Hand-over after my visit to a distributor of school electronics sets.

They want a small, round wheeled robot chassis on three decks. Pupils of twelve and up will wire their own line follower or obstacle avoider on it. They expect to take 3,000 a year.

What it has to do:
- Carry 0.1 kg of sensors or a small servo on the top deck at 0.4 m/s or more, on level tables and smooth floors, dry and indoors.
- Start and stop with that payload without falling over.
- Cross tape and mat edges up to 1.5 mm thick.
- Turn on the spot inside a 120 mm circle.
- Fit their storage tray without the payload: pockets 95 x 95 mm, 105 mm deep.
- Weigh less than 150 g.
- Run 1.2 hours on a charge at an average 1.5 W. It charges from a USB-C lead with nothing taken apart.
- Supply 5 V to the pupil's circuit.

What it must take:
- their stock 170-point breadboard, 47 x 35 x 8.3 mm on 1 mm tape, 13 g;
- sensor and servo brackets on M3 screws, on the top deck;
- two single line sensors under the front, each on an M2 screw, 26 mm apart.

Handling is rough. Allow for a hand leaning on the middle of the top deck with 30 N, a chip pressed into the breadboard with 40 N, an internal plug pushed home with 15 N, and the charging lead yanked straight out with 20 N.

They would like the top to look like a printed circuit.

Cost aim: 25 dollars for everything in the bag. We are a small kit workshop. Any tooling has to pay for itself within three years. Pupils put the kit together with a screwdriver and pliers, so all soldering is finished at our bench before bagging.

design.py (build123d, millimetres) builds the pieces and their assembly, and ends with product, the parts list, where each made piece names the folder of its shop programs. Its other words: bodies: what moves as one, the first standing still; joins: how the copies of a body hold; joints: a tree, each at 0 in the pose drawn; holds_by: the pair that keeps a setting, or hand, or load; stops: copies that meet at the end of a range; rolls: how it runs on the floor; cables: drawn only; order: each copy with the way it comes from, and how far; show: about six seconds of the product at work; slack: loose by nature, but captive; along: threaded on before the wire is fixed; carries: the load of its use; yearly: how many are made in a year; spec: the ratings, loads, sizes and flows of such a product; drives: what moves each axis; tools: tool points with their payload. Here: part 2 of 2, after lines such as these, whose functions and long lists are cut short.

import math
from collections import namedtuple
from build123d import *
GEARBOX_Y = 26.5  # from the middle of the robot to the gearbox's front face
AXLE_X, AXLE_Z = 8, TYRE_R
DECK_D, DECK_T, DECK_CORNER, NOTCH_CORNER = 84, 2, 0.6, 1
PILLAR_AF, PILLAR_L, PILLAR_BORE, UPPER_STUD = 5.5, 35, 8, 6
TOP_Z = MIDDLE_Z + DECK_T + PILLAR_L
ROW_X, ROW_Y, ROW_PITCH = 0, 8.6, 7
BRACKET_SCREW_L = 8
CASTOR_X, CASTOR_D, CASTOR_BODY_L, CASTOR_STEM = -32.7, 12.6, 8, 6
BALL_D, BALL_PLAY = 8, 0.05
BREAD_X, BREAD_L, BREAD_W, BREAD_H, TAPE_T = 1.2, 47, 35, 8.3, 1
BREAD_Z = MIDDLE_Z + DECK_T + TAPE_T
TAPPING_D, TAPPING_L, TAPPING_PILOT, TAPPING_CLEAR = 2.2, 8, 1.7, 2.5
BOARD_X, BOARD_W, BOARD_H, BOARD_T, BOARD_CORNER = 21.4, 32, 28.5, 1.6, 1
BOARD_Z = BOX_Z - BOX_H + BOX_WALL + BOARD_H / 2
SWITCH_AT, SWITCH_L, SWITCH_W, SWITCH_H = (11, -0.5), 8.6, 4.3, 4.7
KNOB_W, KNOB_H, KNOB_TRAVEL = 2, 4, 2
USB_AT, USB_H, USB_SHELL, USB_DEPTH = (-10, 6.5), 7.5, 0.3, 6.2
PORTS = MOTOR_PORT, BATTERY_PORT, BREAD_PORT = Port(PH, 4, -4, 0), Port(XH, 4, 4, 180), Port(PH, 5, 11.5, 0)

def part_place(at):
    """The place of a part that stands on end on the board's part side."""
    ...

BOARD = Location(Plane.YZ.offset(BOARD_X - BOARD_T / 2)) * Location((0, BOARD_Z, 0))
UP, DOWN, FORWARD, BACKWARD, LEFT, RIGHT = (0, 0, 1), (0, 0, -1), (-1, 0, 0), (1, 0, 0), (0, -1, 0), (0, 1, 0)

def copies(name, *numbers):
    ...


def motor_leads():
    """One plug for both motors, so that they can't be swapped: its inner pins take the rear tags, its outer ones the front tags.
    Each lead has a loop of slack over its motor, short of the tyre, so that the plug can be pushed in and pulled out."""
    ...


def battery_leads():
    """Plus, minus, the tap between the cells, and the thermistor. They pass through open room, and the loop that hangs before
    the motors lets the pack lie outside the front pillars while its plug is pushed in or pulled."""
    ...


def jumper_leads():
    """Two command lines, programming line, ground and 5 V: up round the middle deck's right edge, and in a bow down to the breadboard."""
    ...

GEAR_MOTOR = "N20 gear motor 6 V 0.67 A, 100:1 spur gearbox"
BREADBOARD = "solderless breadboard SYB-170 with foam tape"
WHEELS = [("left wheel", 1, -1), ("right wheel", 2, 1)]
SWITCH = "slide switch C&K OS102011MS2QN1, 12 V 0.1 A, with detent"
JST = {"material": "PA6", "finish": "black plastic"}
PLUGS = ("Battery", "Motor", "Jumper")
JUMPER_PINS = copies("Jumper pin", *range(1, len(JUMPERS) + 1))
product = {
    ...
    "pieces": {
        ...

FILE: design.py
        "Motor shaft": {"bought": GEAR_MOTOR, "material": "stainless steel 420", "finish": "steel", "grams": 1},
        "Motor pad": {"bought": "self-adhesive rubber pad 4 x 8 x 0.8", "material": "rubber EPDM", "finish": "black rubber", "grams": 0.03},
        "Bracket screw": {"bought": f"ISO7045 M2x{BRACKET_SCREW_L}"},
        "Bracket nut": {"bought": "ISO10511 M2"},
        "Box screw": {"bought": f"TAPPING {TAPPING_D}x{TAPPING_L}"},
        "Battery": {"bought": "LiPo battery 2S 7.4 V 300 mAh 25C with protection board, thermistor and balance tap", "finish": "black plastic", "grams": 19},
        "Battery pad": {"bought": "self-adhesive hook and loop pad, low profile, 15 x 32", "material": "fabric", "finish": "black plastic", "grams": 0.3},
        "Battery socket": {"bought": "JST B4B-XH-A socket 3 A", **JST, "grams": 0.3},
        "Battery plug": {"bought": "JST XHP-4 plug 3 A", **JST, "grams": 0.3},
        "Motor socket": {"bought": "JST B4B-PH-K socket 2 A", **JST, "grams": 0.2},
        "Motor plug": {"bought": "JST PHR-4 plug 2 A", **JST, "grams": 0.2},
        "Jumper socket": {"bought": "JST B5B-PH-K socket 2 A", **JST, "grams": 0.2},
        "Jumper plug": {"bought": "JST PHR-5 plug 2 A", **JST, "grams": 0.2},
        "Power switch": {"bought": SWITCH, "material": "steel DC01", "finish": "zinc steel", "grams": 0.4},
        "Switch knob": {"bought": SWITCH, "material": "acetal (POM)", "finish": "black plastic", "grams": 0.05},
        "Charge socket": {"bought": "USB-C receptacle GT-USB-7051A, upright, 5 V 3 A", "material": "stainless steel 304", "finish": "steel", "grams": 0.5},
        "Breadboard": {"bought": BREADBOARD, "material": "ABS", "finish": "#2a2a2c plastic", "grams": 13},
        "Breadboard tape": {"bought": BREADBOARD, "material": "foam", "finish": "#e6e2c8 plastic", "grams": 0.3},
        "Jumper pin": {"bought": "jumper wire pin plug 0.64 mm", "material": "PVC", "finish": "black plastic", "grams": 0.06},
    },
    "bodies": {
        "chassis": ["Bottom deck-1"],
        **{name: [f"Motor shaft-{k}", f"Hub-{k}", f"Tyre-{k}"] for name, k, _ in WHEELS},
        "castor ball": ["Castor ball-1"],
        "switch knob": ["Switch knob-1"],
    },
    "joins": [
        *[[f"Hub-{k}", f"Motor shaft-{k}", "press"] for k in (1, 2)],
        # Each tyre is stretched over its hub and grips by its own tension
        *[[f"Tyre-{k}", f"Hub-{k}", "press"] for k in (1, 2)],
        *[[f"Motor pad-{k}", f"Motor bracket-{k}", "glue"] for k in (1, 2)],
        *[[f"Bracket nut-{n}", f"Motor bracket-{(n + 1) // 2}", "press"] for n in (1, 2, 3, 4)],
        ["Breadboard tape-1", "Middle deck-1", "glue"],
        # Each half of the pad is stuck on, and the pack peels off between them
        *[["Battery pad-1", other, "glue"] for other in ("Middle deck-1", "Battery-1")],
        *[[f"{port} socket-1", "Driver board-1", "solder"] for port in (*PLUGS, "Charge")],
        ["Power switch-1", "Driver board-1", "solder"],
        # Plugs and pins are held by sprung contacts, and pull out by hand
        *[[f"{port} plug-1", f"{port} socket-1", "press"] for port in PLUGS],
        *[[pin, "Breadboard-1", "press"] for pin in JUMPER_PINS],
    ],
    "joints": [
        *[{"name": name, "type": "hinge", "on": "chassis", "moves": name, "at": [AXLE_X, side * GEARBOX_Y, AXLE_Z], "axis": LEFT} for name, _, side in WHEELS],
        {"name": "castor", "type": "ball", "on": "chassis", "moves": "castor ball", "at": [CASTOR_X, 0, BALL_D / 2], "axis": LEFT, "slack": True},
        {"name": "power", "type": "slide", "on": "chassis", "moves": "switch knob", "at": list((BOARD * part_place(SWITCH_AT) * Pos(0, 0, SWITCH_H)).position),
         "axis": UP, "range": [0, KNOB_TRAVEL], "holds_by": ["Switch knob-1", "Power switch-1"]},
    ],
    "stops": [{"joint": "power", "at": end, "between": ["Switch knob-1", "Power switch-1"]} for end in (0, KNOB_TRAVEL)],
    "drives": [{"joint": name, "by": [f"Gearbox-{k}", f"Motor shaft-{k}"], "rated": 0.02, "peak": 0.09, "speed": 1320, "brake": False} for name, k, _ in WHEELS],
    "rolls": {"along": FORWARD, "wheels": [*[[name, f"Tyre-{k}"] for name, k, _ in WHEELS], ["castor.turn", "Castor ball-1"]]},
    "tools": [{"on": "Top deck-1", "at": [0, 0, TOP_Z + DECK_T], "payload_kg": 0.1}],
    "carries": [{"on": ["Top deck-1"], "newtons": 1}],
    # Supply rails
    #   VBAT  7.4 V (8.4 V full), 2.1 A peak: the pack, by the battery leads (24 AWG) to BT1, then fuse F1 (holds 2 A) and Q1,
    #         which the power switch SW1 turns on; off cuts the drives and all else but the charger
    #   +5V   5 V, 0.5 A: converter U3 from VBAT, for the controller U4, the bridges' logic and the breadboard
    #   VBUS  5 V, 0.5 A: any USB supply, by the charge socket J4 to U5, which charges the pack in its place at 0.3 A,
    #         balances its cells by the tap, and reads its thermistor
    # Consumers
    #   left motor   9 ohms, 6 V by its duty; 0.67 A stalled, 0.9 A at most on a full pack: bridge U1 (DRV8837, 1.8 A), J2, left motor leads.
    #                Resettable fuse F2 holds 0.2 A, and cuts a jammed motor off within a second or two whatever the program does
    #   right motor  the same: bridge U2, F3, J2, right motor leads
    #   breadboard   5 V, ground, U4's programming line and its pins PA1 and PA2 (I2C, serial or two analogue inputs): J3, jumper leads
    # U4 is programmed through that line before packing. It takes both wheels' speeds from the user's circuit on the breadboard,
    # ramps them at 1 m/s2 at most (with the payload the castor lifts at 1.2), and reads VBAT to hold the motors to 6 V.
    # There is no brake, encoder or fan, and no stop button but the switch.
    "cables": [*motor_leads(), *battery_leads(), *jumper_leads()],
    "order": [
        {"put": ["Bottom deck-1"]},
        {"put": ["Castor body-1", "Castor cap-1", "Castor ball-1"], "from": DOWN, "travel": 15},
        {"put": ["Castor nut-1"], "from": UP, "travel": 15},
        # Each bracket lies on its back as a nest for its motor, and the deck is laid over its pegs and screwed down
        *[step for k in (1, 2) for step in (
            {"group": f"drive {k}", "steps": [
                {"put": [f"Motor bracket-{k}"]},
                {"put": copies("Bracket nut", 2 * k - 1, 2 * k), "from": UP, "travel": 15},
                {"put": [f"Motor pad-{k}"], "from": DOWN, "travel": 15},
                {"put": [f"{part}-{k}" for part in ("Gearbox", "Motor", "Motor cap", "Motor shaft")], "from": DOWN, "travel": 20},
            ]},
            {"put": [f"@drive {k}"], "from": UP, "travel": 20},
            {"put": copies("Bracket screw", 2 * k - 1, 2 * k), "from": DOWN, "travel": 15},
        )],
        {"put": ["Board box-1"], "from": UP, "travel": 20},
        {"put": copies("Box screw", 1, 2), "from": DOWN, "travel": 15},
        {"group": "board", "steps": [
            {"put": ["Driver board-1"]},
            {"put": ["Charge socket-1"], "from": BACKWARD, "travel": 10},
            {"put": ["Power switch-1", "Switch knob-1"], "from": BACKWARD, "travel": 10},
            {"put": [f"{port} socket-1" for port in PLUGS], "from": FORWARD, "travel": 10},
        ]},
        {"put": ["@board"], "from": UP, "travel": 35},
        {"put": ["Motor plug-1", "Jumper plug-1"], "from": FORWARD, "travel": 20},
        {"put": copies("Lower pillar", 1, 2, 3), "from": UP, "travel": 15},
        {"put": [*copies("Pillar screw", 1, 2), "Skid pillar-1"], "from": DOWN, "travel": 15},
        {"put": ["Skid screw-1"], "from": DOWN, "travel": 15},
        {"group": "middle", "steps": [
            {"put": ["Middle deck-1"]},
            {"put": ["Battery pad-1"], "from": DOWN, "travel": 15},
            {"put": ["Breadboard-1", "Breadboard tape-1"], "from": UP, "travel": 15},
        ]},
        {"put": ["@middle"], "from": UP, "travel": 20},
        {"put": JUMPER_PINS, "from": UP, "travel": 15},
        {"put": copies("Upper pillar", 1, 2, 3), "from": UP, "travel": 30},
        {"put": ["Top deck-1"], "from": UP, "travel": 15},
        {"put": copies("Pillar nut", 1, 2, 3), "from": UP, "travel": 15},
        # The plug goes in first, straight between the front pillars, and the pack follows it on its leads
        {"put": ["Battery plug-1"], "from": FORWARD, "travel": 65},
        {"put": ["Battery-1"], "path": [[0, 0, -3], [-35, 0, 0]]},
        *[step for name, k, side in WHEELS for step in (
            {"group": name, "steps": [{"put": [f"Hub-{k}"]}, {"put": [f"Tyre-{k}"], "from": [0, side, 0], "travel": 25}]},
            {"put": [f"@{name}"], "from": [0, side, 0], "travel": 30},
        )],
    ],
    "show": [
        {"move": {"power": KNOB_TRAVEL}, "seconds": 0.4},
        {"move": {"roll": 200}, "seconds": 2},
        {"move": {"roll": -100}, "seconds": 2.5},
        {"move": {"roll": 0}, "seconds": 1.5},
    ],
    "spec": {
        "size": [DECK_D, DECK_D, TOP_Z + UPPER_STUD],
        "grams": 125,
        "volts": 7.4,
        "watts": 1.5,
        "run_hours": 1.2,
        # A hand on the top deck, a chip pressed into the breadboard, a plug pushed in, the charging lead pulled out
        "loads": [
            {"on": "Top deck-1", "newtons": 30, "way": DOWN, "at": [ROW_X - ROW_PITCH, ROW_Y, TOP_Z + DECK_T]},
            {"on": "Breadboard-1", "newtons": 40, "way": DOWN, "at": [BREAD_X, 0, BREAD_Z + BREAD_H]},
            {"on": "Board box-1", "newtons": 15, "way": BACKWARD, "at": [BOARD_X, 0, BOARD_Z + MOTOR_PORT.y]},
            {"on": "Charge socket-1", "newtons": 20, "way": BACKWARD, "at": list((BOARD * part_place(USB_AT) * Pos(0, 0, USB_H)).position)},
        ],
    },
}
